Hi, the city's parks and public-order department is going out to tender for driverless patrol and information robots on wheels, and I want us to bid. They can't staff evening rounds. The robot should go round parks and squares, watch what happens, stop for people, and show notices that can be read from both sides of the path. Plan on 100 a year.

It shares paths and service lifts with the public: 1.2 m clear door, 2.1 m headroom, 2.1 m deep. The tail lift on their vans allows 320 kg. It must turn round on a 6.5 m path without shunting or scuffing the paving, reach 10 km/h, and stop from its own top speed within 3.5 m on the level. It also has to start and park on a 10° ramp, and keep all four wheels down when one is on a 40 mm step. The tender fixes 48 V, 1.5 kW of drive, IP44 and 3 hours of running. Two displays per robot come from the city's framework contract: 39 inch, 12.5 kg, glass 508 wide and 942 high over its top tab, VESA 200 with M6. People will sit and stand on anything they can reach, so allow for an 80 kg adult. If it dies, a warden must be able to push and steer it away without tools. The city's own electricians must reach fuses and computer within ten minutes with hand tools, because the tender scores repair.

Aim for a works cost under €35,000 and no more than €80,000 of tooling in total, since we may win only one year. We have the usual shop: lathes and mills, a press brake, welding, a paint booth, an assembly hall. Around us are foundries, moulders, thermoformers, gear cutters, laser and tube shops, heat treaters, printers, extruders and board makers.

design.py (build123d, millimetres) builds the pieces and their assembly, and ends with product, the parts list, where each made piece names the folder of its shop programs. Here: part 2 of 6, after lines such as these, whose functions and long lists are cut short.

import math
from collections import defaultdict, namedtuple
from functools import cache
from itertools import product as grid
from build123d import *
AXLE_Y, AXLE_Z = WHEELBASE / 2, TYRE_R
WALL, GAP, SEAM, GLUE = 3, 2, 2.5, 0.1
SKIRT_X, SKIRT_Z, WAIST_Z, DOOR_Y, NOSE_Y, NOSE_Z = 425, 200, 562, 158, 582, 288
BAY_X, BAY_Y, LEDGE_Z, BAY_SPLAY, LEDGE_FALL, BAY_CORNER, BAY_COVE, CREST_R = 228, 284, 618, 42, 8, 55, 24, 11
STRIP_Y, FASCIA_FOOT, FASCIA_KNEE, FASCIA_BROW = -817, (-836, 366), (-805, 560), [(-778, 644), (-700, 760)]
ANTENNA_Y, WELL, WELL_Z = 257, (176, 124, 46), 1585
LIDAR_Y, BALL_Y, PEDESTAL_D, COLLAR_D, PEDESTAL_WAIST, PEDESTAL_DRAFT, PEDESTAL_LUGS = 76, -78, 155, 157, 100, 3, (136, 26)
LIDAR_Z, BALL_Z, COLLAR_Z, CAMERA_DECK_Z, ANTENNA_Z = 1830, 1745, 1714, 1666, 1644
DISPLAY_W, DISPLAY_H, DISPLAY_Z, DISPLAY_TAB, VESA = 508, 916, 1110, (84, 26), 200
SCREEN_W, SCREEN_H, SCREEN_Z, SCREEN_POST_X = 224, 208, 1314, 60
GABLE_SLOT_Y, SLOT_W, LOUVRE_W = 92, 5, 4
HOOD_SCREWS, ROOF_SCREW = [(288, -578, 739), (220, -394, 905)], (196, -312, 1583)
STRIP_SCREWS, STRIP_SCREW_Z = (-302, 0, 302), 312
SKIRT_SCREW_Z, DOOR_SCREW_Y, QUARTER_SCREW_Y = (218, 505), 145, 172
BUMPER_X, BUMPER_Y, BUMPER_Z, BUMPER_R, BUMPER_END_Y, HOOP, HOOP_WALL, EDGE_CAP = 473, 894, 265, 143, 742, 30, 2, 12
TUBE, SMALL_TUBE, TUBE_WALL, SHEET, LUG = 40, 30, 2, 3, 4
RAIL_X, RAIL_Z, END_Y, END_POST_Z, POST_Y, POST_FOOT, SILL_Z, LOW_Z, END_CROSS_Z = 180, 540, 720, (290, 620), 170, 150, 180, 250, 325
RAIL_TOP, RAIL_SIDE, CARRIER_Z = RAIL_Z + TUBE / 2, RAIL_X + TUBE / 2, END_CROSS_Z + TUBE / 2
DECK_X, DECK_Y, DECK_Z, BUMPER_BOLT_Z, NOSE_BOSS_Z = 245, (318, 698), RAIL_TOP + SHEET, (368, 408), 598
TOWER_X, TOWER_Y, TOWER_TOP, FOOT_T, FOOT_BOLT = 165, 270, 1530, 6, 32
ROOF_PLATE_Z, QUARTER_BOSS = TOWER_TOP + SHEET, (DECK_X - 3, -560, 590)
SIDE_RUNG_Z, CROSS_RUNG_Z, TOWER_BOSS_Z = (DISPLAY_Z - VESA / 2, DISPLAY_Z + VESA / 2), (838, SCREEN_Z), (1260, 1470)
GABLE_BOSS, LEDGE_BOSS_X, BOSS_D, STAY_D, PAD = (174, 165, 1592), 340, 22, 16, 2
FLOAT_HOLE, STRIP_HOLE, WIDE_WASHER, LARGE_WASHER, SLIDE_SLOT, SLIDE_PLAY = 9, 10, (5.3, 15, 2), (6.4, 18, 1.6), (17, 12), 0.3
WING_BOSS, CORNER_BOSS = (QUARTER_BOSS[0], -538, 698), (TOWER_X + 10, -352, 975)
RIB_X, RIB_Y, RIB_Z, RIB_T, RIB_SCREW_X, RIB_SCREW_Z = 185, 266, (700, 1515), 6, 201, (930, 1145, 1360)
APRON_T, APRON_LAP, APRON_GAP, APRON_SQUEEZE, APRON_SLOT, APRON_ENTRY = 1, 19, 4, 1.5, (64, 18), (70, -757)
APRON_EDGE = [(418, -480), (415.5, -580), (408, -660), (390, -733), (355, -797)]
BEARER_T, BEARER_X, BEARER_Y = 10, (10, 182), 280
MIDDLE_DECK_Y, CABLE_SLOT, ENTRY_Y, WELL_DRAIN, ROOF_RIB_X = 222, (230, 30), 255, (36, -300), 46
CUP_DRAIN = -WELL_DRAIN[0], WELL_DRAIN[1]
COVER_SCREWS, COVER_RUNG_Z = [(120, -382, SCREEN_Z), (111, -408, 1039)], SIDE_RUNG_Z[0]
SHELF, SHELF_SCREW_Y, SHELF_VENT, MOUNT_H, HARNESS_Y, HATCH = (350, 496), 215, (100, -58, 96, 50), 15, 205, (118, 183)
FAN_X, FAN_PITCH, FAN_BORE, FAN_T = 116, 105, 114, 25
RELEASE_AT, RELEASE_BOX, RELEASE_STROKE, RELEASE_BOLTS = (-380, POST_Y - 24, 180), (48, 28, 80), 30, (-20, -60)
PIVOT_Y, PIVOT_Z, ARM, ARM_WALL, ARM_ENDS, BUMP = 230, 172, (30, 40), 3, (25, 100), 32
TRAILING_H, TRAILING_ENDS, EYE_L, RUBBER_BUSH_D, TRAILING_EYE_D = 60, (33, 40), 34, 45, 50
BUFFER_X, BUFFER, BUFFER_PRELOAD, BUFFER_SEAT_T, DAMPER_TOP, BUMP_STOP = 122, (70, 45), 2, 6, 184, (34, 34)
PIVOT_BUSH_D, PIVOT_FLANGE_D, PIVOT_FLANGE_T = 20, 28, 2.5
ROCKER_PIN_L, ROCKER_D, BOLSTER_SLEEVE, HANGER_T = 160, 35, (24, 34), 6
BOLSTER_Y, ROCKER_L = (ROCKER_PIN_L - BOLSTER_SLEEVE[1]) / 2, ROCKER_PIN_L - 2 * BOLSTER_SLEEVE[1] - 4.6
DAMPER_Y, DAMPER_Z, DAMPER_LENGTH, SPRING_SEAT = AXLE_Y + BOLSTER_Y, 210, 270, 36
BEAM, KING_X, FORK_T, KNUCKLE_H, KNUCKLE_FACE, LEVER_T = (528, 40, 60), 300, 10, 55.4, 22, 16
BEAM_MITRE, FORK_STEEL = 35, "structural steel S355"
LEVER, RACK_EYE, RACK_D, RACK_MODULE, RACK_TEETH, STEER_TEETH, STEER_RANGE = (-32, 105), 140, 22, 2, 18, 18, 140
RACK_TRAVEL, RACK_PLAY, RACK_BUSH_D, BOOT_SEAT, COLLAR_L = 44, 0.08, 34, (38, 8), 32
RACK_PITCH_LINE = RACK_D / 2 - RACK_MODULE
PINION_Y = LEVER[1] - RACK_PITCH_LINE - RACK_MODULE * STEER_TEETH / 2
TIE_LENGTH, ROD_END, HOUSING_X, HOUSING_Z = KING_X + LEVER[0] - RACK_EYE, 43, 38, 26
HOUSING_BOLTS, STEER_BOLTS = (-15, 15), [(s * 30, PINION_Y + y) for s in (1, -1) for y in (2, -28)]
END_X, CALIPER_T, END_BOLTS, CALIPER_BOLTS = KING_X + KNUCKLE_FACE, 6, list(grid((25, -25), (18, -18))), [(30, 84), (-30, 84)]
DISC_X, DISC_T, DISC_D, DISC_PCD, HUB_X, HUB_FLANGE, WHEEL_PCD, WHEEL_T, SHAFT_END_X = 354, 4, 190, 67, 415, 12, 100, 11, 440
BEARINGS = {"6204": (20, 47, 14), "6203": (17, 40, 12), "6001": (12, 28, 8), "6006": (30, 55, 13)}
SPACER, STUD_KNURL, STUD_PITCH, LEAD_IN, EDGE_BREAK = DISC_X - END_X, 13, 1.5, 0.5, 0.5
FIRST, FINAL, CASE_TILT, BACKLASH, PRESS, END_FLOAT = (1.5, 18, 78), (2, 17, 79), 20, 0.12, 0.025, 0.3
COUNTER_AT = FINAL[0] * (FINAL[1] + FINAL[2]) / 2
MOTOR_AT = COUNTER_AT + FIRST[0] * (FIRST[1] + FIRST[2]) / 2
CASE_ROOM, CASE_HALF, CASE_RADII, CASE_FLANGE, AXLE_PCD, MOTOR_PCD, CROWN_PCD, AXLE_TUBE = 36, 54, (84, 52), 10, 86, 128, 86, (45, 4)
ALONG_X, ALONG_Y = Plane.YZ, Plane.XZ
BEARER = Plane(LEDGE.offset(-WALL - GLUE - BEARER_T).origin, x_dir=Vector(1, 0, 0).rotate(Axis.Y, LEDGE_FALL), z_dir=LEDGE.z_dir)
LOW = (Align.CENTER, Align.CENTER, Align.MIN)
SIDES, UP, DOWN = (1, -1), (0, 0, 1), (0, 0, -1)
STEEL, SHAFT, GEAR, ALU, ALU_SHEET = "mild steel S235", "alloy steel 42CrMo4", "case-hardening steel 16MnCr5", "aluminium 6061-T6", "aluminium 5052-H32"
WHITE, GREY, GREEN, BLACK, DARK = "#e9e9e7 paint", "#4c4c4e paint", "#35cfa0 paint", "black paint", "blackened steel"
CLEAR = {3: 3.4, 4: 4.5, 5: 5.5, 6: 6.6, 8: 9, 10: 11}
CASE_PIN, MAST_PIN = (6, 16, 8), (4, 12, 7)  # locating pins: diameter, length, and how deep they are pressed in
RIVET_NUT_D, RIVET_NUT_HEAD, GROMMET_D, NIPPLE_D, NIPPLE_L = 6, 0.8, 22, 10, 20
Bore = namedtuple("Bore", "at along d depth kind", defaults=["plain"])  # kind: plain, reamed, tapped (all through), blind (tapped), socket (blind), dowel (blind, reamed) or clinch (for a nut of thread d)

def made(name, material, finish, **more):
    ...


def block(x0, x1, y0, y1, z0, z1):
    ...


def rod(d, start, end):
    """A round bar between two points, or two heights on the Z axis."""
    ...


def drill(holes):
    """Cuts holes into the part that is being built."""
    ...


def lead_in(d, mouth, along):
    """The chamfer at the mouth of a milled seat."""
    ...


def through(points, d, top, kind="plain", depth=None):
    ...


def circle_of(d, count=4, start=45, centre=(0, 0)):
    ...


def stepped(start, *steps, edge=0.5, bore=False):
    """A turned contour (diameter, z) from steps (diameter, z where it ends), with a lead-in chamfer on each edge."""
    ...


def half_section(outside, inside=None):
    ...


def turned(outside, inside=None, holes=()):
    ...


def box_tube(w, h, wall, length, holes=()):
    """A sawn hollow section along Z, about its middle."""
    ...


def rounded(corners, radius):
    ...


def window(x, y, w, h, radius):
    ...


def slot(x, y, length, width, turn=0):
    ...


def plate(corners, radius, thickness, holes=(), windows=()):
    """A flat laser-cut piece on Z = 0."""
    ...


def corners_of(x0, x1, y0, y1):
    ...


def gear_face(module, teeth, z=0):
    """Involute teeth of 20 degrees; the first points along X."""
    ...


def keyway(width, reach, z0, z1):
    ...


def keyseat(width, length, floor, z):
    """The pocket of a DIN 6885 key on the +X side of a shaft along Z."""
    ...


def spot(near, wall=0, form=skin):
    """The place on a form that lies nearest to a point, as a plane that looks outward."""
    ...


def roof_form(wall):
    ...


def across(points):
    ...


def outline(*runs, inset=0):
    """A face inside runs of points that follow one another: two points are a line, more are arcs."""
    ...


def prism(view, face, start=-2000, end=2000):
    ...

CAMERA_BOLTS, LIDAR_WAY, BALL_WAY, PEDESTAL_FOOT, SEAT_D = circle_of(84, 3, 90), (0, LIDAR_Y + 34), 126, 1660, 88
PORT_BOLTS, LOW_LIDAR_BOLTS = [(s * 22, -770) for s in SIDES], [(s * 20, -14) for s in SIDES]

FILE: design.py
# ======== Electrical units: length, width, height, and where each stands on its deck or shelf

UNITS = {
    "rear": {"Main fuse": (80, 34, 34, -162, -400), "Battery relay": (62, 62, 50, -45, -400), "Contactor": (56, 50, 62, 64, -400), "Contactor-2": (56, 50, 62, 174, -400),
             "Traction controller": (190, 120, 55, -50, -585), "Branch fuses": (104, 40, 34, 150, -555), "Charge relay": (50, 40, 34, 100, -655),
             "Precharge relay": (56, 36, 24, 183, -655)},
    "front": {"Steering driver": (130, 90, 36, -80, -470), "Sensor controller": (130, 50, 28, -70, -615), "Brake buffer": (90, 50, 50, -98, -350)},
    "base": {"Converter 24 V": (130, 74, 36, 0, 85), "Converter 12 V": (130, 74, 36, 0, -85)},
    "computer": {"Computer": (230, 170, 72, 0, 55), "Ethernet switch": (110, 70, 30, 80, -115), "Navigation receiver": (100, 70, 32, -80, -115)},
    # What a technician must reach stands at the rear of the upper shelf, at chest height behind the service cover
    "fan": {"Fuse block": (120, 56, 32, 76, 135), "Safety relay": (100, 70, 46, 85, 15),
            "Router": (110, 70, 28, 75, -140), "Amplifier": (110, 70, 34, -75, -140), "Remote receiver": (60, 40, 18, 0, -65)}}
BOARD, BOARD_T, BOARD_AT, STANDOFF_H = (120, 90), 1.6, (-72, 88), 10
BOARD_HOLES = [(s * (BOARD[0] / 2 - 6), t * (BOARD[1] / 2 - 6)) for s, t in grid(SIDES, (1, 0, -1))]
COVER_FEET, BOARD_LEAD_Z = [(s * (BOARD[0] / 2 + 12), 0) for s in SIDES], STANDOFF_H + BOARD_T + 3.4
# One side-entry socket for each lead, along the board's front and rear edges
BOARD_ROWS = {-33: ["front right signal", "front right lamp", "front left lamp", "front left signal", "safety", None, "CAN"],
              33: ["supply", None, "rear left signal", "rear right signal", "rear left lamp", "rear right lamp", "right fan", "left fan"]}
BOARD_PLUGS = {name: (12 * k - 42, y) for y, row in BOARD_ROWS.items() for k, name in enumerate(row) if name}
BRAKE_X, ACTUATOR_Y, MASTER_Y, BRAKE_FEET, BRAKE_STROKE = 110, -610, -405, list(grid((32, -32), (30, -30))), 25
BATTERY, BATTERY_BOLTS, BATTERY_DRAW = (410, 250, 190), [(224, s * 90) for s in SIDES], 330
PEG_X, PEG_Z, PEG_D, SERVICE_PLUG_Z = -170, 35, 10, 150


def unit_feet(length, width):
    return [(s * (length / 2 + 7), y) for s in SIDES for y in ((width / 2 - 12, 12 - width / 2) if width > 100 else (0,))]


def unit_holes(deck):
    return through([(x + u, y + v) for length, width, _, x, y in UNITS[deck].values() for u, v in unit_feet(length, width)], 4, SHEET, "clinch")


# ======== Chassis frame, MIG welded

def cross_hole(size, along, z, d):
    return Bore((-along[0] * size / 2, -along[1] * size / 2, z), (*along, 0), d, size)


END_POST_MID, TOWER_POST_MID = sum(END_POST_Z) / 2, (RAIL_TOP + FOOT_T + TOWER_TOP) / 2
SKIRT_POST_T = 5
SKIRT_POST_X = SKIRT_X - WALL - PAD - SKIRT_POST_T
ARM_LENGTH, TRAILING_LENGTH = (AXLE_Y - PIVOT_Y + sum(ends) for ends in (ARM_ENDS, TRAILING_ENDS))
# Diameter, wall, length
SLEEVES = {"Crush sleeve": (14, 2.5, TUBE), "Short crush sleeve": (12, 2.5, SMALL_TUBE)}
SLEEVE_HOLE, SHORT_SLEEVE_HOLE = (SLEEVES[name][0] + 0.1 for name in ("Crush sleeve", "Short crush sleeve"))
BOLSTER_HOLES = [cross_hole(ARM[0], (1, 0), 0, BOLSTER_SLEEVE[0] + 0.1)]
# Width, height, wall, length, holes
TUBES = {
    "Rail": (TUBE, TUBE, TUBE_WALL, 2 * END_Y - TUBE, [cross_hole(TUBE, (0, 1), s * TOWER_Y + t * FOOT_BOLT, SLEEVE_HOLE) for s, t in grid(SIDES, SIDES)]),
    "End post": (TUBE, TUBE, TUBE_WALL, END_POST_Z[1] - END_POST_Z[0],
                 [*(cross_hole(TUBE, (1, 0), z - END_POST_MID, SLEEVE_HOLE) for z in BUMPER_BOLT_Z), cross_hole(TUBE, (0, 1), NOSE_BOSS_Z - END_POST_MID, SLEEVE_HOLE)]),
    "Bay post": (TUBE, TUBE, TUBE_WALL, RAIL_Z - TUBE / 2 - POST_FOOT, []),
    "Cross tube": (TUBE, TUBE, TUBE_WALL, 2 * RAIL_X - TUBE, []),
    "Sill": (TUBE, TUBE, TUBE_WALL, 2 * POST_Y - TUBE, []),
    "Outrigger": (SMALL_TUBE, SMALL_TUBE, TUBE_WALL, SKIRT_POST_X - RAIL_SIDE, [cross_hole(SMALL_TUBE, (0, 1), LEDGE_BOSS_X - (SKIRT_POST_X + RAIL_SIDE) / 2, SLEEVE_HOLE)]),
    "Tower post": (SMALL_TUBE, SMALL_TUBE, TUBE_WALL, TOWER_TOP - RAIL_TOP - FOOT_T, [cross_hole(SMALL_TUBE, (0, 1), z - TOWER_POST_MID, SHORT_SLEEVE_HOLE) for z in TOWER_BOSS_Z]),
    "Cross rung": (SMALL_TUBE, SMALL_TUBE, TUBE_WALL, 2 * TOWER_X - SMALL_TUBE, [cross_hole(SMALL_TUBE, (1, 0), s * SCREEN_POST_X, SHORT_SLEEVE_HOLE) for s in SIDES]),
    "Side rung": (SMALL_TUBE, SMALL_TUBE, TUBE_WALL, 2 * TOWER_Y - SMALL_TUBE,  # VESA 200
                  [*(cross_hole(SMALL_TUBE, (1, 0), s * VESA / 2, SHORT_SLEEVE_HOLE) for s in SIDES),
                   *(Bore((0, SMALL_TUBE / 2, s * SHELF_SCREW_Y), (0, -1, 0), RIVET_NUT_D, TUBE_WALL) for s in SIDES)]),
    "Swing arm": (*ARM, ARM_WALL, ARM_LENGTH, [cross_hole(ARM[0], (1, 0), ARM_ENDS[0] - ARM_LENGTH / 2, 25)]),
    "Trailing arm": (ARM[0], TRAILING_H, ARM_WALL, TRAILING_LENGTH, [cross_hole(ARM[0], (1, 0), TRAILING_ENDS[0] - TRAILING_LENGTH / 2, TRAILING_EYE_D)]),
    "Front bolster": (*ARM, ARM_WALL, 2 * (RAIL_X - LUG) - ARM[0], BOLSTER_HOLES),
    "Rear bolster": (*ARM, ARM_WALL, 2 * RAIL_X - ARM[0], BOLSTER_HOLES),
    "Axle beam": (*BEAM[1:], 3, BEAM[0], [cross_hole(BEAM[1], (1, 0), x, SLEEVE_HOLE) for x in HOUSING_BOLTS])}


@made("Rail", STEEL, BLACK)
def make_rail():
    return box_tube(*TUBES["Rail"])


def post(name):
    """Its foot stands free under the frame, and has its edges broken."""
    with BuildPart() as part:
        add(box_tube(*TUBES[name]))
        chamfer(part.edges().group_by(Axis.Z)[0], EDGE_BREAK)
    return part.part


@made("End post", STEEL, BLACK)
def make_end_post():
    return post("End post")


@made("Bay post", STEEL, BLACK)
def make_bay_post():
    return post("Bay post")


@made("Cross tube", STEEL, BLACK)
def make_cross_tube():
    return box_tube(*TUBES["Cross tube"])


@made("Sill", STEEL, BLACK)
def make_sill():
    return box_tube(*TUBES["Sill"])


@made("Outrigger", STEEL, BLACK)
def make_outrigger():
    return box_tube(*TUBES["Outrigger"])


@made("Tower post", STEEL, BLACK)
def make_tower_post():
    return box_tube(*TUBES["Tower post"])


@made("Cross rung", STEEL, BLACK)
def make_cross_rung():
    return box_tube(*TUBES["Cross rung"])


@made("Side rung", STEEL, BLACK)
def make_side_rung():
    return box_tube(*TUBES["Side rung"])


@made("Swing arm", STEEL, BLACK)
def make_swing_arm():
    return box_tube(*TUBES["Swing arm"])


@made("Trailing arm", STEEL, BLACK)
def make_trailing_arm():  # deeper than the front arms, for it carries the rear axle's share of the roll moment
    return box_tube(*TUBES["Trailing arm"])


@made("Front bolster", STEEL, BLACK)
def make_front_bolster():
    return box_tube(*TUBES["Front bolster"])


@made("Rear bolster", STEEL, BLACK)
def make_rear_bolster():
    return box_tube(*TUBES["Rear bolster"])


@made("Axle beam", FORK_STEEL, BLACK)
def make_axle_beam():  # mitred: its front wall carries the fork lugs close to the kingpins, and its rear wall clears the steering arms
    w, h, wall, length, holes = TUBES["Axle beam"]
    with BuildPart() as part:
        add(box_tube(w, h, wall, length + w, holes))
        for s in SIDES:
            split(bisect_by=Plane((0, 0, s * length / 2), z_dir=Vector(0, 0, -s).rotate(Axis.Y, s * BEAM_MITRE)))
    return part.part


def crush_sleeve(outside, wall, length):
    """Welded through a tube where a bolt is tightened."""
    return turned(*([(d, -length / 2), (d, length / 2)] for d in (outside, outside - 2 * wall)))


@made("Crush sleeve", STEEL, BLACK)
def make_crush_sleeve():
    return crush_sleeve(*SLEEVES["Crush sleeve"])


@made("Short crush sleeve", STEEL, BLACK)
def make_short_crush_sleeve():
    return crush_sleeve(*SLEEVES["Short crush sleeve"])


SKIRT_POST_Y = (DOOR_SCREW_Y + QUARTER_SCREW_Y) / 2
SKIRT_POST_HOLES = through(grid((DOOR_SCREW_Y - SKIRT_POST_Y, QUARTER_SCREW_Y - SKIRT_POST_Y), SKIRT_SCREW_Z), 5, SKIRT_POST_T, "tapped")


@made("Skirt post", STEEL, BLACK)
def make_skirt_post():
    return plate(corners_of(-21, 21, SKIRT_Z + 4, RAIL_Z + SMALL_TUBE / 2 - 0.5), 4, SKIRT_POST_T, SKIRT_POST_HOLES)


@made("Pivot lug", STEEL, BLACK)
def make_pivot_lug():
    return plate(corners_of(-20, PIVOT_Y - POST_Y + 12, -20, 20), 10, LUG, through([(0, 0)], 10.3, LUG))


@made("Damper lug", STEEL, BLACK)
def make_damper_lug():
    return plate([(-17, -17), (17, -17), (30, 58), (-30, 58)], 10, LUG, through([(0, 0)], 10.3, LUG))


@made("Release lug", STEEL, BLACK)
def make_release_lug():  # under the lower outrigger, behind the right skirt
    return plate(corners_of(6, RELEASE_BOX[2] - 6, -12, LOW_Z - SMALL_TUBE / 2 - RELEASE_AT[2]), 3, LUG, through([(-z, 0) for z in RELEASE_BOLTS], CLEAR[6], LUG))


@made("Quarter lug", STEEL, BLACK)
def make_quarter_lug():
    return plate(corners_of(-13, 13, DECK_Z - QUARTER_BOSS[2], 13), 3, LUG, through([(0, 0)], CLEAR[6], LUG))


def slide_lug(corners):
    """A lug with an upright slot at its origin."""
    return plate(corners, 3, LUG, windows=[slot(0, 0, *SLIDE_SLOT, 90)])


@made("Wing lug", STEEL, BLACK)
def make_wing_lug():  # leans over the foot of the hood's stay
    return slide_lug([(40, DECK_Z - WING_BOSS[2]), (90, DECK_Z - WING_BOSS[2]), (14, 17), (-14, 17), (-14, -14)])


APRON_X, APRON_Y = DECK_X - APRON_LAP, DECK_Y[1] - APRON_LAP
APRON_SCREWS, EAR_SCREWS = [(APRON_X + 9, -335), (APRON_X + 9, -435), (APRON_X + 9, -600), (215, -APRON_Y - 9), (20, -APRON_Y - 9)], [(RAIL_SIDE + 9, s * 100) for s in SIDES]
APRON_NUTS = through(APRON_SCREWS + across(APRON_SCREWS), 4, SHEET, "clinch")
FRONT_DECK_HOLES = unit_holes("front") + APRON_NUTS + through([(BRAKE_X + u, y + v) for y in (ACTUATOR_Y, MASTER_Y) for u, v in BRAKE_FEET], 6, SHEET, "clinch")
REAR_DECK_HOLES = unit_holes("rear") + APRON_NUTS
DECK_DRAINS = {"front": [CUP_DRAIN, WELL_DRAIN], "rear": [WELL_DRAIN]}


def deck(holes, drains):
    """Its tongue reaches between the tower's feet to the middle deck, and closes the floor."""
    half = [(DECK_X, -DECK_Y[1]), (DECK_X, -DECK_Y[0]), (TOWER_X - 25, -DECK_Y[0]), (TOWER_X - 25, -MIDDLE_DECK_Y)]
    return plate(half + across(half), 4, SHEET, holes + through(drains, NIPPLE_D, SHEET), [slot(0, -ENTRY_Y, *CABLE_SLOT)])


@made("Front deck", STEEL, BLACK)
def make_front_deck():
    return deck(FRONT_DECK_HOLES, DECK_DRAINS["front"])


@made("Rear deck", STEEL, BLACK)
def make_rear_deck():
    return deck(REAR_DECK_HOLES, DECK_DRAINS["rear"])


def lengthwise(points):
    return [(x, -y) for x, y in reversed(points)]


def apron_outline(inset=0):
    """The left half of the body's inside, just above the decks."""
    nose = [APRON_EDGE[-1], (0.5 - inset, APRON_EDGE[-1][1])]
    runs = [APRON_EDGE, nose, [nose[1], *lengthwise(nose[1:])], lengthwise(nose), lengthwise(APRON_EDGE), [*lengthwise(APRON_EDGE[:1]), APRON_EDGE[0]]]
    return outline(*runs, inset=inset)


@made("Apron", ALU_SHEET, "aluminium")
def make_apron():  # two close the floor of the electrics bay from the decks to the shells, above the wheels
    stay_notch = [(APRON_X, -444), (DECK_X + 1, -444), (DECK_X + 1, -510), (DECK_X + 16, -525), (DECK_X + 16, -555), (DECK_X + 1, -577), (APRON_X, -577)]
    inner = [(RAIL_SIDE, -DECK_Y[0] - 6), (APRON_X, -DECK_Y[0] - 6), *stay_notch, (APRON_X, -APRON_Y), (-10, -APRON_Y)]
    rib = [BEARER.from_local_coords((x, 0, 0)).X for x in BEARER_X]
    with BuildPart() as part:
        extrude(apron_outline(), APRON_T, dir=UP)
        extrude(rounded(inner + lengthwise(inner), 2), APRON_T, mode=Mode.SUBTRACT)
        for s in SIDES:  # for an end post, a ledge rib and a cable entry
            for face in (window(RAIL_X, s * END_Y, TUBE + 3, TUBE + 3, 4), slot(sum(rib) / 2, s * (POST_Y - (SMALL_TUBE + SHEET) / 2), rib[1] - rib[0] + 6, SHEET + 3),
                         slot(APRON_ENTRY[0], s * APRON_ENTRY[1], *APRON_SLOT)):
                extrude(face, APRON_T, mode=Mode.SUBTRACT)
        drill(through(APRON_SCREWS + lengthwise(APRON_SCREWS) + EAR_SCREWS, CLEAR[5], APRON_T) + through([(LEDGE_BOSS_X, s * POST_Y) for s in SIDES], 17, APRON_T))
    return part.part


GUARD_R, GUARD_T, GUARD_W, GUARD_ARC, GUARD_TAIL = AXLE_Y - POST_Y - SMALL_TUBE / 2, 1.2, 200, 145, 24
HEM_R, HEM_LEG = GUARD_T, 8


@made("Mudguard", STEEL, BLACK)
def make_mudguard():
    with BuildPart() as part:
        with BuildSketch(ALONG_Y) as section:
            Rectangle(GUARD_W, GUARD_T, align=(Align.CENTER, Align.MIN))
        revolve(axis=Axis((0, 0, GUARD_R), (1, 0, 0)), revolution_arc=GUARD_ARC)
        extrude(section.sketch, GUARD_TAIL, dir=(0, -1, 0))
        end = section.sketch.face().translate((0, -GUARD_TAIL, 0))  # the lower end is hemmed
        revolve(end, Axis((0, -GUARD_TAIL, GUARD_T + HEM_R), (-1, 0, 0)), 180)
        extrude(end.translate((0, 0, GUARD_T + 2 * HEM_R)), HEM_LEG, dir=(0, 1, 0))
    return part.part


TRAY_W, TRAY_H, TRAY_X, TRAY_WALL_W, BEND_R = BATTERY[1] + 4 + 2 * SHEET, 30, (-195, SKIRT_POST_X - 3), 190, 4
TRAY_HOLES, TRAY_LIP_W = through(BATTERY_BOLTS, 6, SHEET, "clinch"), 240


def tray_guide():
    """A side of the tray above its bend. The pack's pegs lie under the inner hook when it is home, and run into the outer one when it is drawn;
    it comes free if it is pushed back a little and tilted."""
    (start, end), foot = TRAY_X, BEND_R + SHEET
    under, stop = SHEET + PEG_Z + PEG_D / 2 + 0.5, PEG_X + BATTERY_DRAW + PEG_D / 2
    top = under + 12
    return [(start, foot), (start, top), (PEG_X + 12, top), (PEG_X + 12, under + 3), (PEG_X + 4, under), (PEG_X - 8, under), (PEG_X - 8, TRAY_H),
            (stop, TRAY_H), (stop, under), (stop - 8, under), (stop - 16, under + 3), (stop - 16, top), (stop + 14, top), (stop + 60, TRAY_H),
            (end - 40, TRAY_H), (end, TRAY_H - 10), (end, foot)]


@made("Battery tray", STEEL, BLACK)
def make_battery_tray():  # guides the pack from the left door to its end wall
    radius, wall_x = BEND_R + SHEET, BEND_R - BATTERY[0] / 2
    with BuildPart() as part:
        with BuildSketch(ALONG_X.offset(TRAY_X[0])):
            RectangleRounded(TRAY_W, 200, radius, align=(Align.CENTER, Align.MIN))
            offset(amount=-SHEET, mode=Mode.SUBTRACT)
            Rectangle(TRAY_W, 2 * radius, mode=Mode.INTERSECT)
        extrude(amount=TRAY_X[1] - TRAY_X[0])
        add([prism(ALONG_Y, Face(Wire.make_polygon(tray_guide())), y, y + SHEET) for y in (-TRAY_W / 2, TRAY_W / 2 - SHEET)])
        with BuildSketch(ALONG_Y):
            with Locations((wall_x - radius, 0)):
                RectangleRounded(100, 100, radius, align=Align.MIN)
                offset(amount=-SHEET, mode=Mode.SUBTRACT)
                Rectangle(TRAY_X[0] - wall_x + radius, TRAY_H, align=Align.MIN, mode=Mode.INTERSECT)
        extrude(amount=TRAY_WALL_W / 2, both=True)
        with BuildSketch(ALONG_Y):  # both edges of the floor are broken at the door
            with Locations((TRAY_X[1], 0), (TRAY_X[1], SHEET)):
                RegularPolygon(EDGE_BREAK, 4)
        extrude(amount=TRAY_LIP_W / 2, both=True, mode=Mode.SUBTRACT)
        drill(TRAY_HOLES)
    return part.part


TAB_W, TAB_Y, TAB_DROP = 30, STRIP_Y + WALL, 46
NOSE_CARRIER_HOLES = through(PORT_BOLTS, 6, SHEET, "clinch") + [Bore((x, TAB_Y, STRIP_SCREW_Z - CARRIER_Z), (0, 1, 0), 6, SHEET, "clinch") for x in STRIP_SCREWS]


def carrier_outline(tip):
    """Seen from above, with its three fingers reaching to tip."""
    out, root = STRIP_SCREWS[-1], RAIL_X - TUBE / 2 - 8
    half = [(TAB_W / 2, tip), (TAB_W / 2, -782), (out - TAB_W / 2, -782), (out - TAB_W / 2, tip), (out + TAB_W / 2, tip), (out + TAB_W / 2, -762), (root, -746), (root, 10 - END_Y)]
    return Face(Wire.make_polygon(half + across(half)))


@made("Nose carrier", STEEL, BLACK)
def make_nose_carrier():
    bend_y = TAB_Y + SHEET + BEND_R
    with BuildPart() as part:
        extrude(carrier_outline(bend_y), SHEET, dir=UP)
        with BuildSketch(*(ALONG_X.offset(x) for x in STRIP_SCREWS)):
            with Locations((bend_y, -BEND_R)):
                Circle(BEND_R + SHEET)
                Circle(BEND_R, mode=Mode.SUBTRACT)
                Rectangle(20, 20, align=(Align.MAX, Align.MIN), mode=Mode.INTERSECT)
            with Locations((TAB_Y, -BEND_R)):
                Rectangle(SHEET, TAB_DROP - BEND_R, align=(Align.MIN, Align.MAX))
        extrude(amount=TAB_W / 2, both=True)
        drill(NOSE_CARRIER_HOLES)
    return part.part


STAY_HOLES = [Bore((0, 0, 0), DOWN, 5, 14, "blind")]


def stay_site(name):
    """The shell's outside over a stay, and the face of the frame on which the stay stands."""
    rungs = ALONG_Y.offset(TOWER_Y + SMALL_TUBE / 2)
    return {"Lower hood stay": lambda: (spot(HOOD_SCREWS[0]), Plane.XY.offset(DECK_Z)),
            "Upper hood stay": lambda: (spot(HOOD_SCREWS[1]), rungs),
            "Upper cover stay": lambda: (spot(COVER_SCREWS[0]), rungs), "Lower cover stay": lambda: (spot(COVER_SCREWS[1]), rungs),
            "Roof stay": lambda: (spot(ROOF_SCREW, 0, roof_form), Plane.XY.offset(ROOF_PLATE_Z))}[name]()


def stay_sizes(name):
    """Its top, its length and the mitre of its foot."""
    shell, ground = stay_site(name)
    lean = ground.z_dir.dot(shell.z_dir)
    top = Plane(shell.offset(-WALL - PAD).origin, x_dir=ground.z_dir - shell.z_dir * lean, z_dir=shell.z_dir)
    return top, ground.to_local_coords(top.origin).Z / lean, math.degrees(math.acos(lean))


def stay(name):
    _, length, mitre = stay_sizes(name)
    with BuildPart() as part:
        Cylinder(STAY_D / 2, length + 30, align=(Align.CENTER, Align.CENTER, Align.MAX))
        split(bisect_by=Plane((0, 0, -length), z_dir=Vector(UP).rotate(Axis.Y, mitre)), keep=Keep.TOP)
        drill(STAY_HOLES)
    return part.part


@made("Lower hood stay", STEEL, BLACK)
def make_lower_hood_stay():
    return stay("Lower hood stay")


@made("Upper hood stay", STEEL, BLACK)
def make_upper_hood_stay():
    return stay("Upper hood stay")


@made("Upper cover stay", STEEL, BLACK)
def make_upper_cover_stay():
    return stay("Upper cover stay")


@made("Lower cover stay", STEEL, BLACK)
def make_lower_cover_stay():
    return stay("Lower cover stay")


@made("Roof stay", STEEL, BLACK)
def make_roof_stay():
    return stay("Roof stay")


# ======== Bumpers

def hoop_line(end=BUMPER_END_Y):
    """The run of the front bumper, along the outside of its hoop."""
    with BuildLine() as line:
        FilletPolyline((BUMPER_X, -end), (BUMPER_X, -BUMPER_Y), (-BUMPER_X, -BUMPER_Y), (-BUMPER_X, -end), radius=BUMPER_R)
    return line.wire()


HOOP_HOLES = [Bore((0, -BUMPER_Y, 0), (0, 1, 0), 8, HOOP)]  # for the safety edge's lead
HOOP_END = Plane((BUMPER_X, -BUMPER_END_Y, 0), x_dir=(1, 0, 0), z_dir=(0, -1, 0))


@made("Bumper hoop", STEEL, BLACK)
def make_bumper_hoop():  # a closed section, so that an adult may stand on its free end
    with BuildPart() as part:
        with BuildSketch(HOOP_END):
            with Locations((-HOOP / 2, 0)):
                RectangleRounded(HOOP, HOOP, 1.5 * HOOP_WALL)
                offset(amount=-HOOP_WALL, mode=Mode.SUBTRACT)
        sweep(path=hoop_line())
        drill(HOOP_HOLES)
    return part.part


BUMPER_PLATE_Z, BUMPER_T, BUMPER_TONGUE, TOW_EYE = BUMPER_Z + 9, 6, 50, (-846, 292)

def bumper_plate_outline():  # slotted for the arms' tongues
    front, near, far = HOOP - BUMPER_Y, RAIL_SIDE - 0.2, RAIL_SIDE + BUMPER_T + 0.2
    half = [(near, front), (near, front + BUMPER_TONGUE + 2), (far, front + BUMPER_TONGUE + 2), (far, front), (290, front), (235, -765)]
    with BuildSketch() as sketch:
        Polygon(*half, *across(half), align=None)
        fillet([v for v in sketch.vertices() if v.Y > front + 1], 1)
    return sketch.face()


def bumper_plate_free(x, y):
    """Whether a point of its outline lies clear of the hoop and the arms."""
    behind = y + BUMPER_Y - HOOP
    return behind > 1 and abs(abs(x) - RAIL_SIDE - BUMPER_T / 2) > BUMPER_T


@made("Bumper plate", STEEL, BLACK)
def make_bumper_plate():  # its free edges are broken; the others are welded
    with BuildPart() as part:
        extrude(bumper_plate_outline(), SHEET)
        rims = part.faces().filter_by(Plane.XY).edges()
        chamfer([edge for edge in rims if bumper_plate_free(*tuple(edge @ 0.5)[:2])], EDGE_BREAK)
    return part.part


@made("Bumper arm", STEEL, BLACK)
def make_bumper_arm():  # welded to the hoop's top and back; the hole at its tip takes a towing shackle
    foot, back, top, tip = BUMPER_PLATE_Z + SHEET, HOOP - BUMPER_Y, BUMPER_Z + HOOP / 2, 0.5 - BUMPER_Y
    tongue = [(tip, top), (back, top), (back, top - HOOP), (back + 14, top - HOOP), (back + BUMPER_TONGUE, foot)]
    corners = [*tongue, (18 - END_Y, foot), (18 - END_Y, 424), (-18 - END_Y, 424), (-18 - END_Y, 338), (-802, 306), (-876, 306), (tip, top + 8)]
    return plate(corners, 1.5 * HOOP_WALL, BUMPER_T, through([(-END_Y, z) for z in BUMPER_BOLT_Z] + [TOW_EYE], CLEAR[8], BUMPER_T))


# ======== Tower frame and shelves

@made("Tower foot", STEEL, BLACK)
def make_tower_foot():
    return plate(corners_of(-22, 33, -46, 46), 6, FOOT_T, through([(RAIL_X - TOWER_X, s * FOOT_BOLT) for s in SIDES], CLEAR[8], FOOT_T))


MAST_BOLTS, MAST_DOWELS, ROOF_WAYS = [(s * 11, 0) for s in SIDES], [(0, 10), (0, -14)], [(0, BALL_Y), (0, 0), LIDAR_WAY]
FAN_BOLTS, DUCT_SCREWS = circle_of(FAN_PITCH * math.sqrt(2)), list(grid((44, -44), (141, -141)))
ROOF_PLATE_HOLES = (through([(x, y + BALL_Y) for x, y in CAMERA_BOLTS], CLEAR[4], SHEET) + through(ROOF_WAYS, GROMMET_D, SHEET) + through([(0, s * ANTENNA_Y) for s in SIDES], 16.3, SHEET)
                    + through([(x, y + LIDAR_Y) for x, y in MAST_BOLTS], CLEAR[6], SHEET) + through([(x, y + LIDAR_Y) for x, y in MAST_DOWELS], 4, SHEET, "reamed")
                    + through([(s * FAN_X, 0) for s in SIDES], FAN_BORE, SHEET) + [Bore((s * FAN_X + x, y, 0), UP, 4, SHEET, "clinch") for s in SIDES for x, y in FAN_BOLTS]
                    + through([(s * FAN_X + x, y) for s in SIDES for x, y in DUCT_SCREWS], 4, SHEET, "clinch"))


@made("Roof plate", STEEL, BLACK)
def make_roof_plate():
    hatches = [window(s * HATCH[0], t * HATCH[1], 64, 90, 12) for s, t in grid(SIDES, SIDES)]
    half = [(x, s * y) for s in SIDES for x, y in [(125, 290), (150, 305), (205, 305), (205, 262), (TOWER_X + 17, 262)][::s]]
    return plate(half + across(half), 8, SHEET, ROOF_PLATE_HOLES, hatches)


@made("Roof rib", STEEL, BLACK)
def make_roof_rib():  # two stiffen the roof plate under the lidar's mast
    end = TOWER_Y + SMALL_TUBE / 2
    return plate([(-end, 0), (end, 0), (end - 20, 30), (20 - end, 30)], 2, LUG)


@made("Gable lug", STEEL, BLACK)
def make_gable_lug():
    return slide_lug([(-25, ROOF_PLATE_Z - GABLE_BOSS[2]), (25, ROOF_PLATE_Z - GABLE_BOSS[2]), (12, 17), (-12, 17)])


@made("Corner lug", STEEL, BLACK)
def make_corner_lug():  # on the front of a tower post
    post = -CORNER_BOSS[1] - TOWER_Y - SMALL_TUBE / 2
    return slide_lug([(-14, -17), (post, -22), (post, 22), (-14, 17)])


RIB_LUG_HOLES = through([(0, 0)], 6, RIB_T, "tapped")


@made("Rib lug", STEEL, BLACK)
def make_rib_lug():  # on the side of a tower post
    return plate(corners_of(TOWER_X + SMALL_TUBE / 2 - RIB_SCREW_X, 10, -10, 10), 2, RIB_T, RIB_LUG_HOLES)


SHELF_BOLTS = list(grid((TOWER_X, -TOWER_X), (SHELF_SCREW_Y, -SHELF_SCREW_Y)))
BASE_HOLES = unit_holes("base") + through(EAR_SCREWS + across(EAR_SCREWS), 4, SHEET, "clinch")
COMPUTER_SHELF_HOLES = unit_holes("computer") + through(SHELF_BOLTS, CLEAR[4], SHEET)
FAN_SHELF_HOLES = unit_holes("fan") + through(SHELF_BOLTS, CLEAR[4], SHEET) + [Bore((x + BOARD_AT[0], y + BOARD_AT[1], SHEET), DOWN, d, SHEET, "clinch")
                                                                             for points, d in ((BOARD_HOLES, 3), (COVER_FEET, 4)) for x, y in points]


@made("Middle deck", STEEL, BLACK)
def make_middle_deck():
    edge = RAIL_X + 8
    ears = [p for x, y in EAR_SCREWS for p in ((edge, y + 14), (x + 11, y + 14), (x + 11, y - 14), (edge, y - 14))]  # for the aprons' screws
    half = [(edge, MIDDLE_DECK_Y), *ears, (edge, -MIDDLE_DECK_Y)]
    return plate(half + across(half), 4, SHEET, BASE_HOLES)


def shelf(holes, vents=()):
    return plate(corners_of(-SHELF[0] / 2, SHELF[0] / 2, -SHELF[1] / 2, SHELF[1] / 2), 10, SHEET, holes, [*vents, *(slot(0, s * HARNESS_Y, *CABLE_SLOT) for s in SIDES)])


@made("Computer shelf", ALU_SHEET, "aluminium")
def make_computer_shelf():
    return shelf(COMPUTER_SHELF_HOLES)


@made("Fan shelf", ALU_SHEET, "aluminium")
def make_fan_shelf():  # under the fans, which draw the computer's air through its two vents
    return shelf(FAN_SHELF_HOLES, [slot(*vent) for vent in (SHELF_VENT, *across([SHELF_VENT]))])


DUCT, DUCT_T, DUCT_FOLD, DUCT_FOOT, DUCT_GAP = (120, 260, 116), 1.5, 110, 18, 0.2
MOUTH, MOUTH_WALL, MOUTH_Z, MOUTH_X = 60, 2, 1612, (FAN_X + DUCT[0] / 2, BAY_X - WALL - 3.5)
DUCT_WINDOW = MOUTH_Z + 10 - ROOF_PLATE_Z, 52, 32  # the windows' height above the foot, and their size


@made("Fan duct", ALU_SHEET, "aluminium")
def make_fan_duct():  # leads a fan's air to the slots of one gable; rain stops under the windows' sills and runs back out of the lowest slot
    (x, y), height, bend = (v / 2 for v in DUCT[:2]), DUCT[2], 2 * DUCT_T
    hat = [(y + DUCT_FOOT, 0), (y - DUCT_T, 0), (y - DUCT_T, height - DUCT_T)]
    arch = [(x - DUCT_T, 0), (x - DUCT_T, height - DUCT_T)]
    with BuildPart() as part:
        for view, half, radii, reach in ((ALONG_X, hat, [bend, DUCT_T], DUCT_FOLD / 2), (ALONG_Y, arch, [DUCT_T], y - bend - DUCT_T)):
            with BuildSketch(view):
                with BuildLine():
                    FilletPolyline(*half, *across(half), radius=radii + radii[::-1])
                    offset(amount=DUCT_T, side=Side.RIGHT)
                make_face()
            extrude(amount=reach, both=True)
        for s in SIDES:  # the walls reach past their bends and close the corners
            edge = x - DUCT_T - DUCT_GAP
            add([block(s * x, s * (x - DUCT_T), -y, y, 0, height - bend), block(-edge, edge, s * y, s * (y - DUCT_T), bend, height - bend)])
        add([prism(ALONG_X, window(s * GABLE_SLOT_Y, *DUCT_WINDOW, 4), 0, x) for s in SIDES], mode=Mode.SUBTRACT)
        drill(through(DUCT_SCREWS, CLEAR[5], DUCT_T))
    return part.part


@made("Duct mouth", "aluminium 6063-T6", "aluminium")
def make_duct_mouth():
    return box_tube(MOUTH, MOUTH, MOUTH_WALL, MOUTH_X[1] - MOUTH_X[0])


CUP_D, CUP_T, CUP_SPOUT = 142, 3, (0, -62, -32)


@made("Drip cup", "PA12", "black plastic")
def make_drip_cup():  # catches the rain that passes the ball camera, which stands on its island and covers the leads' hole
    rim, island, gutter = COLLAR_Z - WALL - 1.5 - CAMERA_DECK_Z, 106, -13
    with BuildPart() as part:
        revolve(half_section([(20, -CUP_T), (island - 5, -CUP_T), (island - 5, gutter - 2.5), (CUP_D, gutter - 2.5), (CUP_D, rim)],
                             [(20, 0), (island, 0), (island, gutter), (CUP_D - 4, gutter), (CUP_D - 4, rim)]), Axis.Z)
        add(rod(NIPPLE_D, CUP_SPOUT, (*CUP_SPOUT[:2], gutter - 1)))
        drill(through(CAMERA_BOLTS, CLEAR[4], 0, depth=CUP_T) + [Bore(CUP_SPOUT, UP, 6, gutter - CUP_SPOUT[2])])
    return part.part


SEAT_RIM, SEAT_H = 10, 10 + WALL + 0.8 * PAD
LIDAR_BOLTS, LIDAR_DOWELS = circle_of(66, 3, 30), [(s * 34, -4) for s in SIDES]
MAST_H = LIDAR_Z - WALL - SEAT_RIM - ROOF_PLATE_Z
MAST, SEAT = stepped(0, (40, MAST_H)), stepped(0, (SEAT_D + 10, SEAT_RIM), (SEAT_D, SEAT_H))
SHANK_ROOM, HEAD_ROOM = MAST_PIN[2] + 0.5, MAST_PIN[1] - MAST_PIN[2] + 0.5  # blind holes shut the lidar's pins in
MAST_HOLES = [Bore((x, y, z), way, *size) for z, way in ((0, UP), (MAST_H, DOWN))
              for points, size in ((MAST_BOLTS, (6, 16, "blind")), (MAST_DOWELS, (4, 10, "dowel"))) for x, y in points]
SEAT_HOLES = (through(MAST_BOLTS, CLEAR[6], SEAT_H) + through(LIDAR_BOLTS, CLEAR[5], SEAT_H) + through([(0, LIDAR_WAY[1] - LIDAR_Y)], 16, SEAT_H)
              + through(LIDAR_DOWELS, 4, SEAT_H, "dowel", SHANK_ROOM) + through(MAST_DOWELS, 4, SEAT_H, "reamed"))
SEAT_POCKET = 11, 7


@made("Lidar mast", ALU, "aluminium")
def make_lidar_mast():  # two dowels at each end, at unequal distances, carry the heading from the roof plate to the seat
    return turned(MAST, holes=MAST_HOLES)


@made("Lidar seat", ALU, "aluminium")
def make_lidar_seat():  # rises through the pedestal, so that the lidar is screwed down on metal, over a dowel and a diamond pin
    return turned(SEAT, holes=SEAT_HOLES + through(MAST_BOLTS, SEAT_POCKET[0], SEAT_H, depth=SEAT_POCKET[1]))


STEM_H, ANTENNA_THREAD = ANTENNA_Z - ROOF_PLATE_Z, (15.875, 2.309)  # 5/8-11 UNC survey thread
STEM = stepped(-27, (16, -5.5), (13, -2.5), (16, 0), (25, 14), (16, STEM_H - 4), (12.6, STEM_H), (ANTENNA_THREAD[0], STEM_H + 14))
STEM_BORE = [(9.8, STEM[0][1]), (9.8, STEM[-1][1])]  # passes the SMA plug of the antenna's lead, which hangs free while the antenna is screwed on
STEM_HOLES = [Bore((12.5, 0, 7), (-1, 0, 0), 5, 25)]  # a tommy bar holds the stem against its nut


@made("Antenna stem", "stainless steel 303", "stainless steel")
def make_antenna_stem():
    return turned(STEM, STEM_BORE, STEM_HOLES)


COVER, COVER_WALL, BOARD_SEAL = (BOARD[0] + 10, BOARD[1] + 44, 32), 2, (104, 6, 22)  # 18 of room to draw each plug


@made("Board cover", "PA12", "black plastic")
def make_board_cover():
    length, width, height = COVER
    with BuildPart() as part:
        extrude(window(0, 0, length, width, 5), height)
        fillet(part.edges().group_by(Axis.Z)[-1], 3)
        extrude(window(0, 0, length + 26, 20, 4), 3)
        extrude(window(0, 0, length - 2 * COVER_WALL, width - 2 * COVER_WALL, 3), height - COVER_WALL, mode=Mode.SUBTRACT)
        Box(BOARD_SEAL[0], width, BOARD_SEAL[2] - 2, align=LOW, mode=Mode.SUBTRACT)
        drill(through(COVER_FEET, CLEAR[4], 3))
    return part.part


@made("Control board", "FR4", "green")
def make_control_board():
    return plate(corners_of(-BOARD[0] / 2, BOARD[0] / 2, -BOARD[1] / 2, BOARD[1] / 2), 3, BOARD_T, through(BOARD_HOLES, 3.2, BOARD_T))


# ======== Swing frames. The front beam rocks on a centre pin against two rubber buffers, and the rear axle rolls on rubber bushes:
# the body is sprung in roll on both axles, and all four tyres keep their load

def eye_sleeve(d, bore):
    return stepped(-EYE_L / 2, (d - 0.1, EYE_L / 2)), stepped(-EYE_L / 2, (bore, EYE_L / 2), bore=True)


EYE_SLEEVE, TRAILING_EYE = eye_sleeve(25, PIVOT_BUSH_D), eye_sleeve(TRAILING_EYE_D, RUBBER_BUSH_D - 4 * PRESS)
BUFFER_Z = AXLE_Z - BEAM[2] / 2 + BUFFER_PRELOAD - BUFFER[1]


@made("Eye sleeve", STEEL, BLACK)
def make_eye_sleeve():
    return turned(*EYE_SLEEVE)


@made("Trailing eye", STEEL, BLACK)
def make_trailing_eye():
    return turned(*TRAILING_EYE)


@made("Buffer seat", STEEL, BLACK)
def make_buffer_seat():  # bridges the two bolsters
    half = BOLSTER_Y - ARM[0] / 2
    return plate(corners_of(-BUFFER[0] / 2, BUFFER[0] / 2, -half, half), 2, BUFFER_SEAT_T, through([(0, 0)], CLEAR[10], BUFFER_SEAT_T))


@made("Beam cheek", STEEL, BLACK)
def make_beam_cheek():  # two hang the rocker tube under the beam; the notch clears the rack housing
    under = AXLE_Z - BEAM[2] / 2 - PIVOT_Z
    half = [(20, -26), (72, under), (72, under + 24), (HOUSING_X + 6, under + 24), (HOUSING_X + 6, under + 1)]
    return plate(half + across(half), 5, HANGER_T, through([(0, 0)], ROCKER_D + 0.3, HANGER_T))


@made("Tube cheek", STEEL, BLACK)
def make_tube_cheek():  # ties an arm to the rear axle, and holds the damper's lower eye
    eye, foot, tail = DAMPER_Z - AXLE_Z, PIVOT_Z - AXLE_Z - TRAILING_H / 2 + 8, -BOLSTER_Y - 20
    return plate([(tail, eye - 17), (-TRAILING_ENDS[1], foot), (35, foot), (35, 32), (-28, 32), (-28, eye + 17), (tail, eye + 17)], 8, LUG,
                 through([(0, 0)], AXLE_TUBE[0] + 0.3, LUG) + through([(-BOLSTER_Y, eye)], 10.3, LUG))


ROCKER_HOLES = through([(0, 0)], 20, ROCKER_L / 2, "reamed", ROCKER_L)
BOLSTER_SLEEVE_HOLES = through([(0, 0)], 16, BOLSTER_SLEEVE[1] / 2, "reamed", BOLSTER_SLEEVE[1])


def pin_sleeve(d, hole):
    """Contours of a sleeve that is reamed in line after welding."""
    return stepped(-hole.depth / 2, (d, hole.depth / 2)), stepped(-hole.depth / 2, (hole.d, hole.depth / 2), bore=True)


ROCKER_TUBE, BOLSTER_TUBE = pin_sleeve(ROCKER_D, *ROCKER_HOLES), pin_sleeve(BOLSTER_SLEEVE[0], *BOLSTER_SLEEVE_HOLES)


@made("Rocker tube", STEEL, BLACK)
def make_rocker_tube():  # with its two flanged bushes it has 0.6 of end play between the bolsters
    return turned(*ROCKER_TUBE)


@made("Bolster sleeve", STEEL, BLACK)
def make_bolster_sleeve():
    return turned(*BOLSTER_TUBE)


FORK_HOLES = through([(0, 0)], 16, FORK_T, "reamed")


@made("Fork lug", FORK_STEEL, BLACK)
def make_fork_lug():
    return plate(corners_of(-98, 17, -16, 16), 15, FORK_T, FORK_HOLES)


# ======== Steering and front wheel ends

KNUCKLE_Y = 34
KNUCKLE_OUTLINE = [(KNUCKLE_FACE, -KNUCKLE_Y), (KNUCKLE_FACE, KNUCKLE_Y + 4), (LEVER[0] + 9, LEVER[1] + 16), (LEVER[0] - 15, LEVER[1] + 8), (-16, -16), (0, -KNUCKLE_Y)]
KNUCKLE_HOLES = [Bore((KNUCKLE_FACE, y, z), (-1, 0, 0), 8, 12, "blind") for y, z in END_BOLTS] + [Bore((KNUCKLE_FACE, 0, 0), (-1, 0, 0), 20, 4)]


def knuckle_outline():
    return rounded(KNUCKLE_OUTLINE, 4)


@made("Knuckle", "steel C45", "zinc steel")
def make_knuckle():  # with its two flanged bushes it has 0.6 of end play in the welded fork
    with BuildPart() as part:
        extrude(knuckle_outline(), KNUCKLE_H / 2, both=True)
        add([block(-60, 40, KNUCKLE_Y, 140, s * LEVER_T / 2, s * 40) for s in SIDES], mode=Mode.SUBTRACT)
        drill(KNUCKLE_HOLES + through([(0, 0)], 20, KNUCKLE_H / 2, depth=KNUCKLE_H) + through([LEVER], 10.2, LEVER_T / 2, depth=LEVER_T))
        add([lead_in(20, (0, 0, s * KNUCKLE_H / 2), (0, 0, -s)) for s in SIDES], mode=Mode.SUBTRACT)
    return part.part


SPINDLE_FACE, INNER_BEARING_X = END_X + CALIPER_T, HUB_X - 2 * BEARINGS["6204"][2] - SPACER
SHAFT_END = (19.99, HUB_X - 0.5), (16.8, HUB_X + 2), (13, HUB_X + 5), (16, SHAFT_END_X)
SPINDLE = stepped(END_X - 3, (19.9, SPINDLE_FACE), (80, SPINDLE_FACE + 10), (27, INNER_BEARING_X), *SHAFT_END)
SPINDLE_HOLES = through(END_BOLTS, CLEAR[8], SPINDLE_FACE + 10, depth=10)


@made("Spindle", SHAFT, DARK)
def make_spindle():
    return turned(SPINDLE, holes=SPINDLE_HOLES)


@made("Caliper carrier", STEEL, "zinc steel")
def make_caliper_carrier():
    return plate([(-39, -32), (39, -32), (44, 98), (-44, 98)], 12, CALIPER_T, through(END_BOLTS + CALIPER_BOLTS, CLEAR[8], CALIPER_T) + through([(0, 0)], 40, CALIPER_T))


HUB = stepped(DISC_X, (51.8, DISC_X + DISC_T), (80, HUB_X - HUB_FLANGE), (124, HUB_X), (57.9, HUB_X + 6))  # 4 x M12 x 1.5 on PCD 100
FRONT_HUB_BORE = stepped(DISC_X, (47 - PRESS, INNER_BEARING_X + 14), (41, HUB_X - 14), (47 - PRESS, HUB_X + 6), bore=True)
REAR_HUB_BORE = stepped(DISC_X, (20, HUB_X), (47, HUB_X + 6), bore=True)
HUB_HOLES = through(circle_of(WHEEL_PCD), STUD_KNURL, HUB_X, "reamed", HUB_FLANGE) + [Bore((x, y, DISC_X + DISC_T), UP, 6, 14, "blind") for x, y in circle_of(DISC_PCD)]
KEYWAY_20 = 6, 12.8  # DIN 6885 for a 20 mm shaft: width, and its floor from the axis


@made("Front hub", "steel C45", "zinc steel")
def make_front_hub():
    return turned(HUB, FRONT_HUB_BORE, HUB_HOLES)


@made("Rear hub", "steel C45", "zinc steel")
def make_rear_hub():
    with BuildPart() as part:
        revolve(half_section(HUB, REAR_HUB_BORE), Axis.Z)
        add(keyway(*KEYWAY_20, DISC_X, HUB_X), mode=Mode.SUBTRACT)
        drill(HUB_HOLES)
    return part.part


@made("Brake disc", "stainless steel 420", "stainless steel")
def make_brake_disc():  # hardened to 36 HRC, and ground on both faces
    with BuildPart() as part:
        Cylinder(DISC_D / 2, DISC_T, align=LOW)
        drill(through([(0, 0)], 52, DISC_T) + through(circle_of(DISC_PCD), CLEAR[6], DISC_T) + through(circle_of(112, 8), 22, DISC_T) + through(circle_of(166, 16), 7, DISC_T))
    return part.part


RACK_END, RACK_FLAT, COLLAR_X, COLLAR_PIN = RACK_EYE + 14, RACK_EYE - 13, HOUSING_X + BOOT_SEAT[1] + RACK_TRAVEL, 11
RACK = stepped(-RACK_END, (RACK_D - RACK_PLAY, RACK_END), edge=1)
RACK_HOLES = [Bore((0, depth / 2, s * z), (0, -1, 0), d, depth) for s in SIDES for z, d, depth in ((RACK_EYE, 10.2, LEVER_T), (COLLAR_X + COLLAR_PIN, 6, RACK_D))]


@made("Rack", SHAFT, DARK)
def make_rack():  # along Z, with its teeth toward +X
    pitch, slope = math.pi * RACK_MODULE, math.tan(math.radians(20))
    gap = lambda height: (pitch / 2 + BACKLASH) / 2 + height * slope
    with BuildPart() as part:
        revolve(half_section(RACK), Axis.Z)
        with BuildSketch(ALONG_Y):
            with Locations(*((RACK_PITCH_LINE, (k - RACK_TEETH / 2) * pitch) for k in range(RACK_TEETH + 1))):
                root, top = -1.25 * RACK_MODULE, 1.5 * RACK_MODULE
                Polygon((root, -gap(root)), (top, -gap(top)), (top, gap(top)), (root, gap(root)), align=None)
        extrude(amount=RACK_D, both=True, mode=Mode.SUBTRACT)
        add([block(-20, 20, t * LEVER_T / 2, t * 20, s * RACK_FLAT, s * RACK_END) for s, t in grid(SIDES, SIDES)], mode=Mode.SUBTRACT)
        drill(RACK_HOLES)
    return part.part


RACK_BUSH = stepped(-16, (RACK_BUSH_D + 2 * PRESS, 0), BOOT_SEAT), stepped(-16, (RACK_D, BOOT_SEAT[1]), bore=True)
TOOTH_RELIEF = 19, RACK_D / 2 + 0.5, -16, BOOT_SEAT[1]


@made("Rack bush", "phosphor bronze", "bronze")
def make_rack_bush():  # bears on the rack's plain back and flanks; the teeth run clear in its relief
    with BuildPart() as part:
        revolve(half_section(*RACK_BUSH), Axis.Z)
        add(keyway(*TOOTH_RELIEF), mode=Mode.SUBTRACT)
    return part.part


RACK_COLLAR = stepped(0, (30, 2 * COLLAR_PIN), (BOOT_SEAT[0], COLLAR_L)), stepped(0, (RACK_D, COLLAR_L), bore=True)
COLLAR_HOLES = [Bore((0, 15, COLLAR_PIN), (0, -1, 0), 6, 30)]


@made("Rack collar", "steel C45", "zinc steel")
def make_rack_collar():  # the lock stop, which meets the bush's flange, and the seat of the boot's outer cuff
    return turned(*RACK_COLLAR, COLLAR_HOLES)


HOUSING_Y, PINION_ROOM, PINION_FLOOR = (BEAM[1] / 2, LEVER[1] + 24), 44, -12
HOUSING_HOLES = [Bore((x, HOUSING_Y[0], 0), (0, 1, 0), 8, 18, "blind") for x in HOUSING_BOLTS]


@made("Rack housing", ALU, "aluminium")
def make_rack_housing():  # about the middle of the beam
    with BuildPart() as part:
        extrude(rounded(corners_of(-HOUSING_X, HOUSING_X, *HOUSING_Y), 4), HOUSING_Z, both=True)
        drill([*HOUSING_HOLES, Bore((-HOUSING_X, LEVER[1], 0), (1, 0, 0), RACK_BUSH_D, 2 * HOUSING_X), *through(STEER_BOLTS, CLEAR[6], HOUSING_Z, depth=2 * HOUSING_Z)])
        for d, floor in ((PINION_ROOM, PINION_FLOOR), (28 - PRESS / 2, PINION_FLOOR - 8), (22, PINION_FLOOR - 10)):
            drill(through([(0, PINION_Y)], d, HOUSING_Z, depth=HOUSING_Z - floor))
        add([lead_in(28, (0, PINION_Y, PINION_FLOOR), DOWN), *(lead_in(RACK_BUSH_D, (s * HOUSING_X, LEVER[1], 0), (-s, 0, 0)) for s in SIDES)], mode=Mode.SUBTRACT)
    return part.part


# Module, teeth, face from, face to, bore, keyway
GEARS = {"Steering pinion": (RACK_MODULE, STEER_TEETH, -10, 14, 14, (5, 9.3)), "Motor pinion": (*FIRST[:2], 10, 30, 12, (4, 7.8)),
         "Counter wheel": (FIRST[0], FIRST[2], 12, 28, 20, KEYWAY_20), "Final wheel": (FINAL[0], FINAL[2], -26, -6, 66, None)}
CROWN_HOLES = through(circle_of(CROWN_PCD, 6), CLEAR[8], -6, depth=20)
PINION_COLLAR = 17, PINION_FLOOR + 0.5  # its diameter, and where it ends


def gear(name, holes=(), collar=None):
    module, teeth, start, end, bore, key = GEARS[name]
    with BuildPart() as part:
        extrude(gear_face(module, teeth, start), end - start, dir=UP)
        if collar:
            add(rod(*collar, start))
            start = collar[1]
        revolve(half_section(stepped(start, (bore, end), bore=True)), Axis.Z, mode=Mode.SUBTRACT)
        if key:
            add(keyway(*key, start, end), mode=Mode.SUBTRACT)
        if holes:
            drill(holes)
    return part.part


@made("Steering pinion", GEAR, "steel")
def make_steering_pinion():  # slides onto the keyed shaft with 0.02 of play, and is shut in between the shaft's shoulder and the bearing's inner ring
    return gear("Steering pinion", collar=PINION_COLLAR)


TIE_END = TIE_LENGTH / 2 - ROD_END + 16
TIE_ROD = stepped(-TIE_END, (10, -11), (7.6, -8), (14, 8), (7.6, 11), (10, TIE_END))
TIE_HOLES = [Bore((0, 7, 0), (0, -1, 0), 5, 14)]  # a tommy bar holds the rod while its nuts are locked


@made("Tie rod", SHAFT, "zinc steel")
def make_tie_rod():  # both threads are right-handed: the toe is set by half turns of a rod end
    return turned(TIE_ROD, holes=TIE_HOLES)


# ======== Rear axle

@made("Motor pinion", GEAR, "steel")
def make_motor_pinion():
    return gear("Motor pinion")


@made("Counter wheel", GEAR, "steel")
def make_counter_wheel():
    return gear("Counter wheel")


@made("Final wheel", GEAR, "steel")
def make_final_wheel():
    return gear("Final wheel", CROWN_HOLES)


COUNTER_TEETH, COUNTER_KEY = (-28, -4), (6, 14, 6.5, 20)
COUNTERSHAFT = stepped(-CASE_ROOM - 12, (17, -CASE_ROOM), (23, COUNTER_TEETH[0]), (FINAL[0] * (FINAL[1] + 2), COUNTER_TEETH[1]), (26, 12), (20.02, 28), (17, CASE_ROOM + 12))
COUNTER_COLLAR = stepped(28, (24, CASE_ROOM)), stepped(28, (17.1, CASE_ROOM), bore=True)


@made("Countershaft", SHAFT, "steel")
def make_countershaft():
    with BuildPart() as part:
        revolve(half_section(COUNTERSHAFT), Axis.Z)
        add(block(-30, 30, -30, 30, *COUNTER_TEETH), mode=Mode.SUBTRACT)
        extrude(gear_face(*FINAL[:2], COUNTER_TEETH[0]), COUNTER_TEETH[1] - COUNTER_TEETH[0], dir=UP)
        add(keyseat(*COUNTER_KEY), mode=Mode.SUBTRACT)
    return part.part


@made("Counter collar", "steel C45", DARK)
def make_counter_collar():
    return turned(*COUNTER_COLLAR)


def case_outline(grow):
    """The room of the gears, grown outward."""
    big, small = (r + grow for r in CASE_RADII)
    lean = Vector(1, 0).rotate(Axis.Z, math.degrees(math.acos((big - small) / MOTOR_AT)))
    a, b = lean * big, lean * small + Vector(MOTOR_AT, 0)
    return outline([(a.X, a.Y), (-big, 0), (a.X, -a.Y)], [(a.X, -a.Y), (b.X, -b.Y)], [(b.X, -b.Y), (MOTOR_AT + small, 0), (b.X, b.Y)], [(b.X, b.Y), (a.X, a.Y)])


def on_flange(*parts):
    """Points of the bolt line, as parts of the way round from behind the axle, on both sides."""
    line = case_outline(12).outer_wire()
    start = line.param_at_point((-CASE_RADII[0] - 12, 0))
    return [(round(p.X, 1), round(s * p.Y, 1)) for p in (line @ ((start + t) % 1) for t in parts) for s in SIDES]


CASE_BOLTS, CASE_DOWELS, CASE_WALL, CASE_RIM, DRIFT_D = on_flange(0.05, 0.15, 0.25, 0.35, 0.45), on_flange(0.2)[:1] + on_flange(0.4)[1:], 5, 19, 6.5
AXLE_BOLTS, MOTOR_BOLTS, BREATHER = circle_of(AXLE_PCD), circle_of(MOTOR_PCD, 3, 0, (MOTOR_AT, 0)), (MOTOR_AT + 22, -26)
AXLE_DOWELS = circle_of(AXLE_PCD, 2, 90)  # they clock each axle half to the case, and carry the roll torque
# Drain plug and level plug. The oil stands 12 under the axle, just below the seals' lips; the counter wheel dips 15 into it
OIL_PLUGS = [circle_of(144, 1, CASE_TILT + angle)[0] for angle in (90, 174)]


def case_holes(side):
    """Of the motor's half (side 1) or the other; each half is drawn with its joint face on Z = 0."""
    flip = lambda points: [(x, y * side) for x, y in points]
    holes = through(flip(CASE_DOWELS), 6, CASE_FLANGE, "reamed") + through(AXLE_BOLTS, 8, CASE_HALF, "tapped", CASE_HALF - CASE_ROOM)
    holes += through(AXLE_DOWELS, 8, CASE_HALF, "dowel", 11)
    if side > 0:
        return holes + [Bore((x, y, 0), UP, 6, 13, "blind") for x, y in CASE_BOLTS] + through(MOTOR_BOLTS, 6, CASE_HALF, "blind", 11)
    return holes + through(CASE_BOLTS, CLEAR[6], CASE_FLANGE) + through(flip([*OIL_PLUGS, BREATHER]), 10, CASE_HALF, "tapped", CASE_HALF - CASE_ROOM)


def case_seats(side):
    """Place along the case, diameter, floor. The outer rings slide in (H7); the axle flanges' spigots locate those of the differential."""
    return [(0, 55, CASE_HALF), (COUNTER_AT, 40, CASE_ROOM + 12 + END_FLOAT / 2), (COUNTER_AT, 32, CASE_ROOM + 14)] + [(MOTOR_AT, 50, CASE_HALF)] * (side > 0)
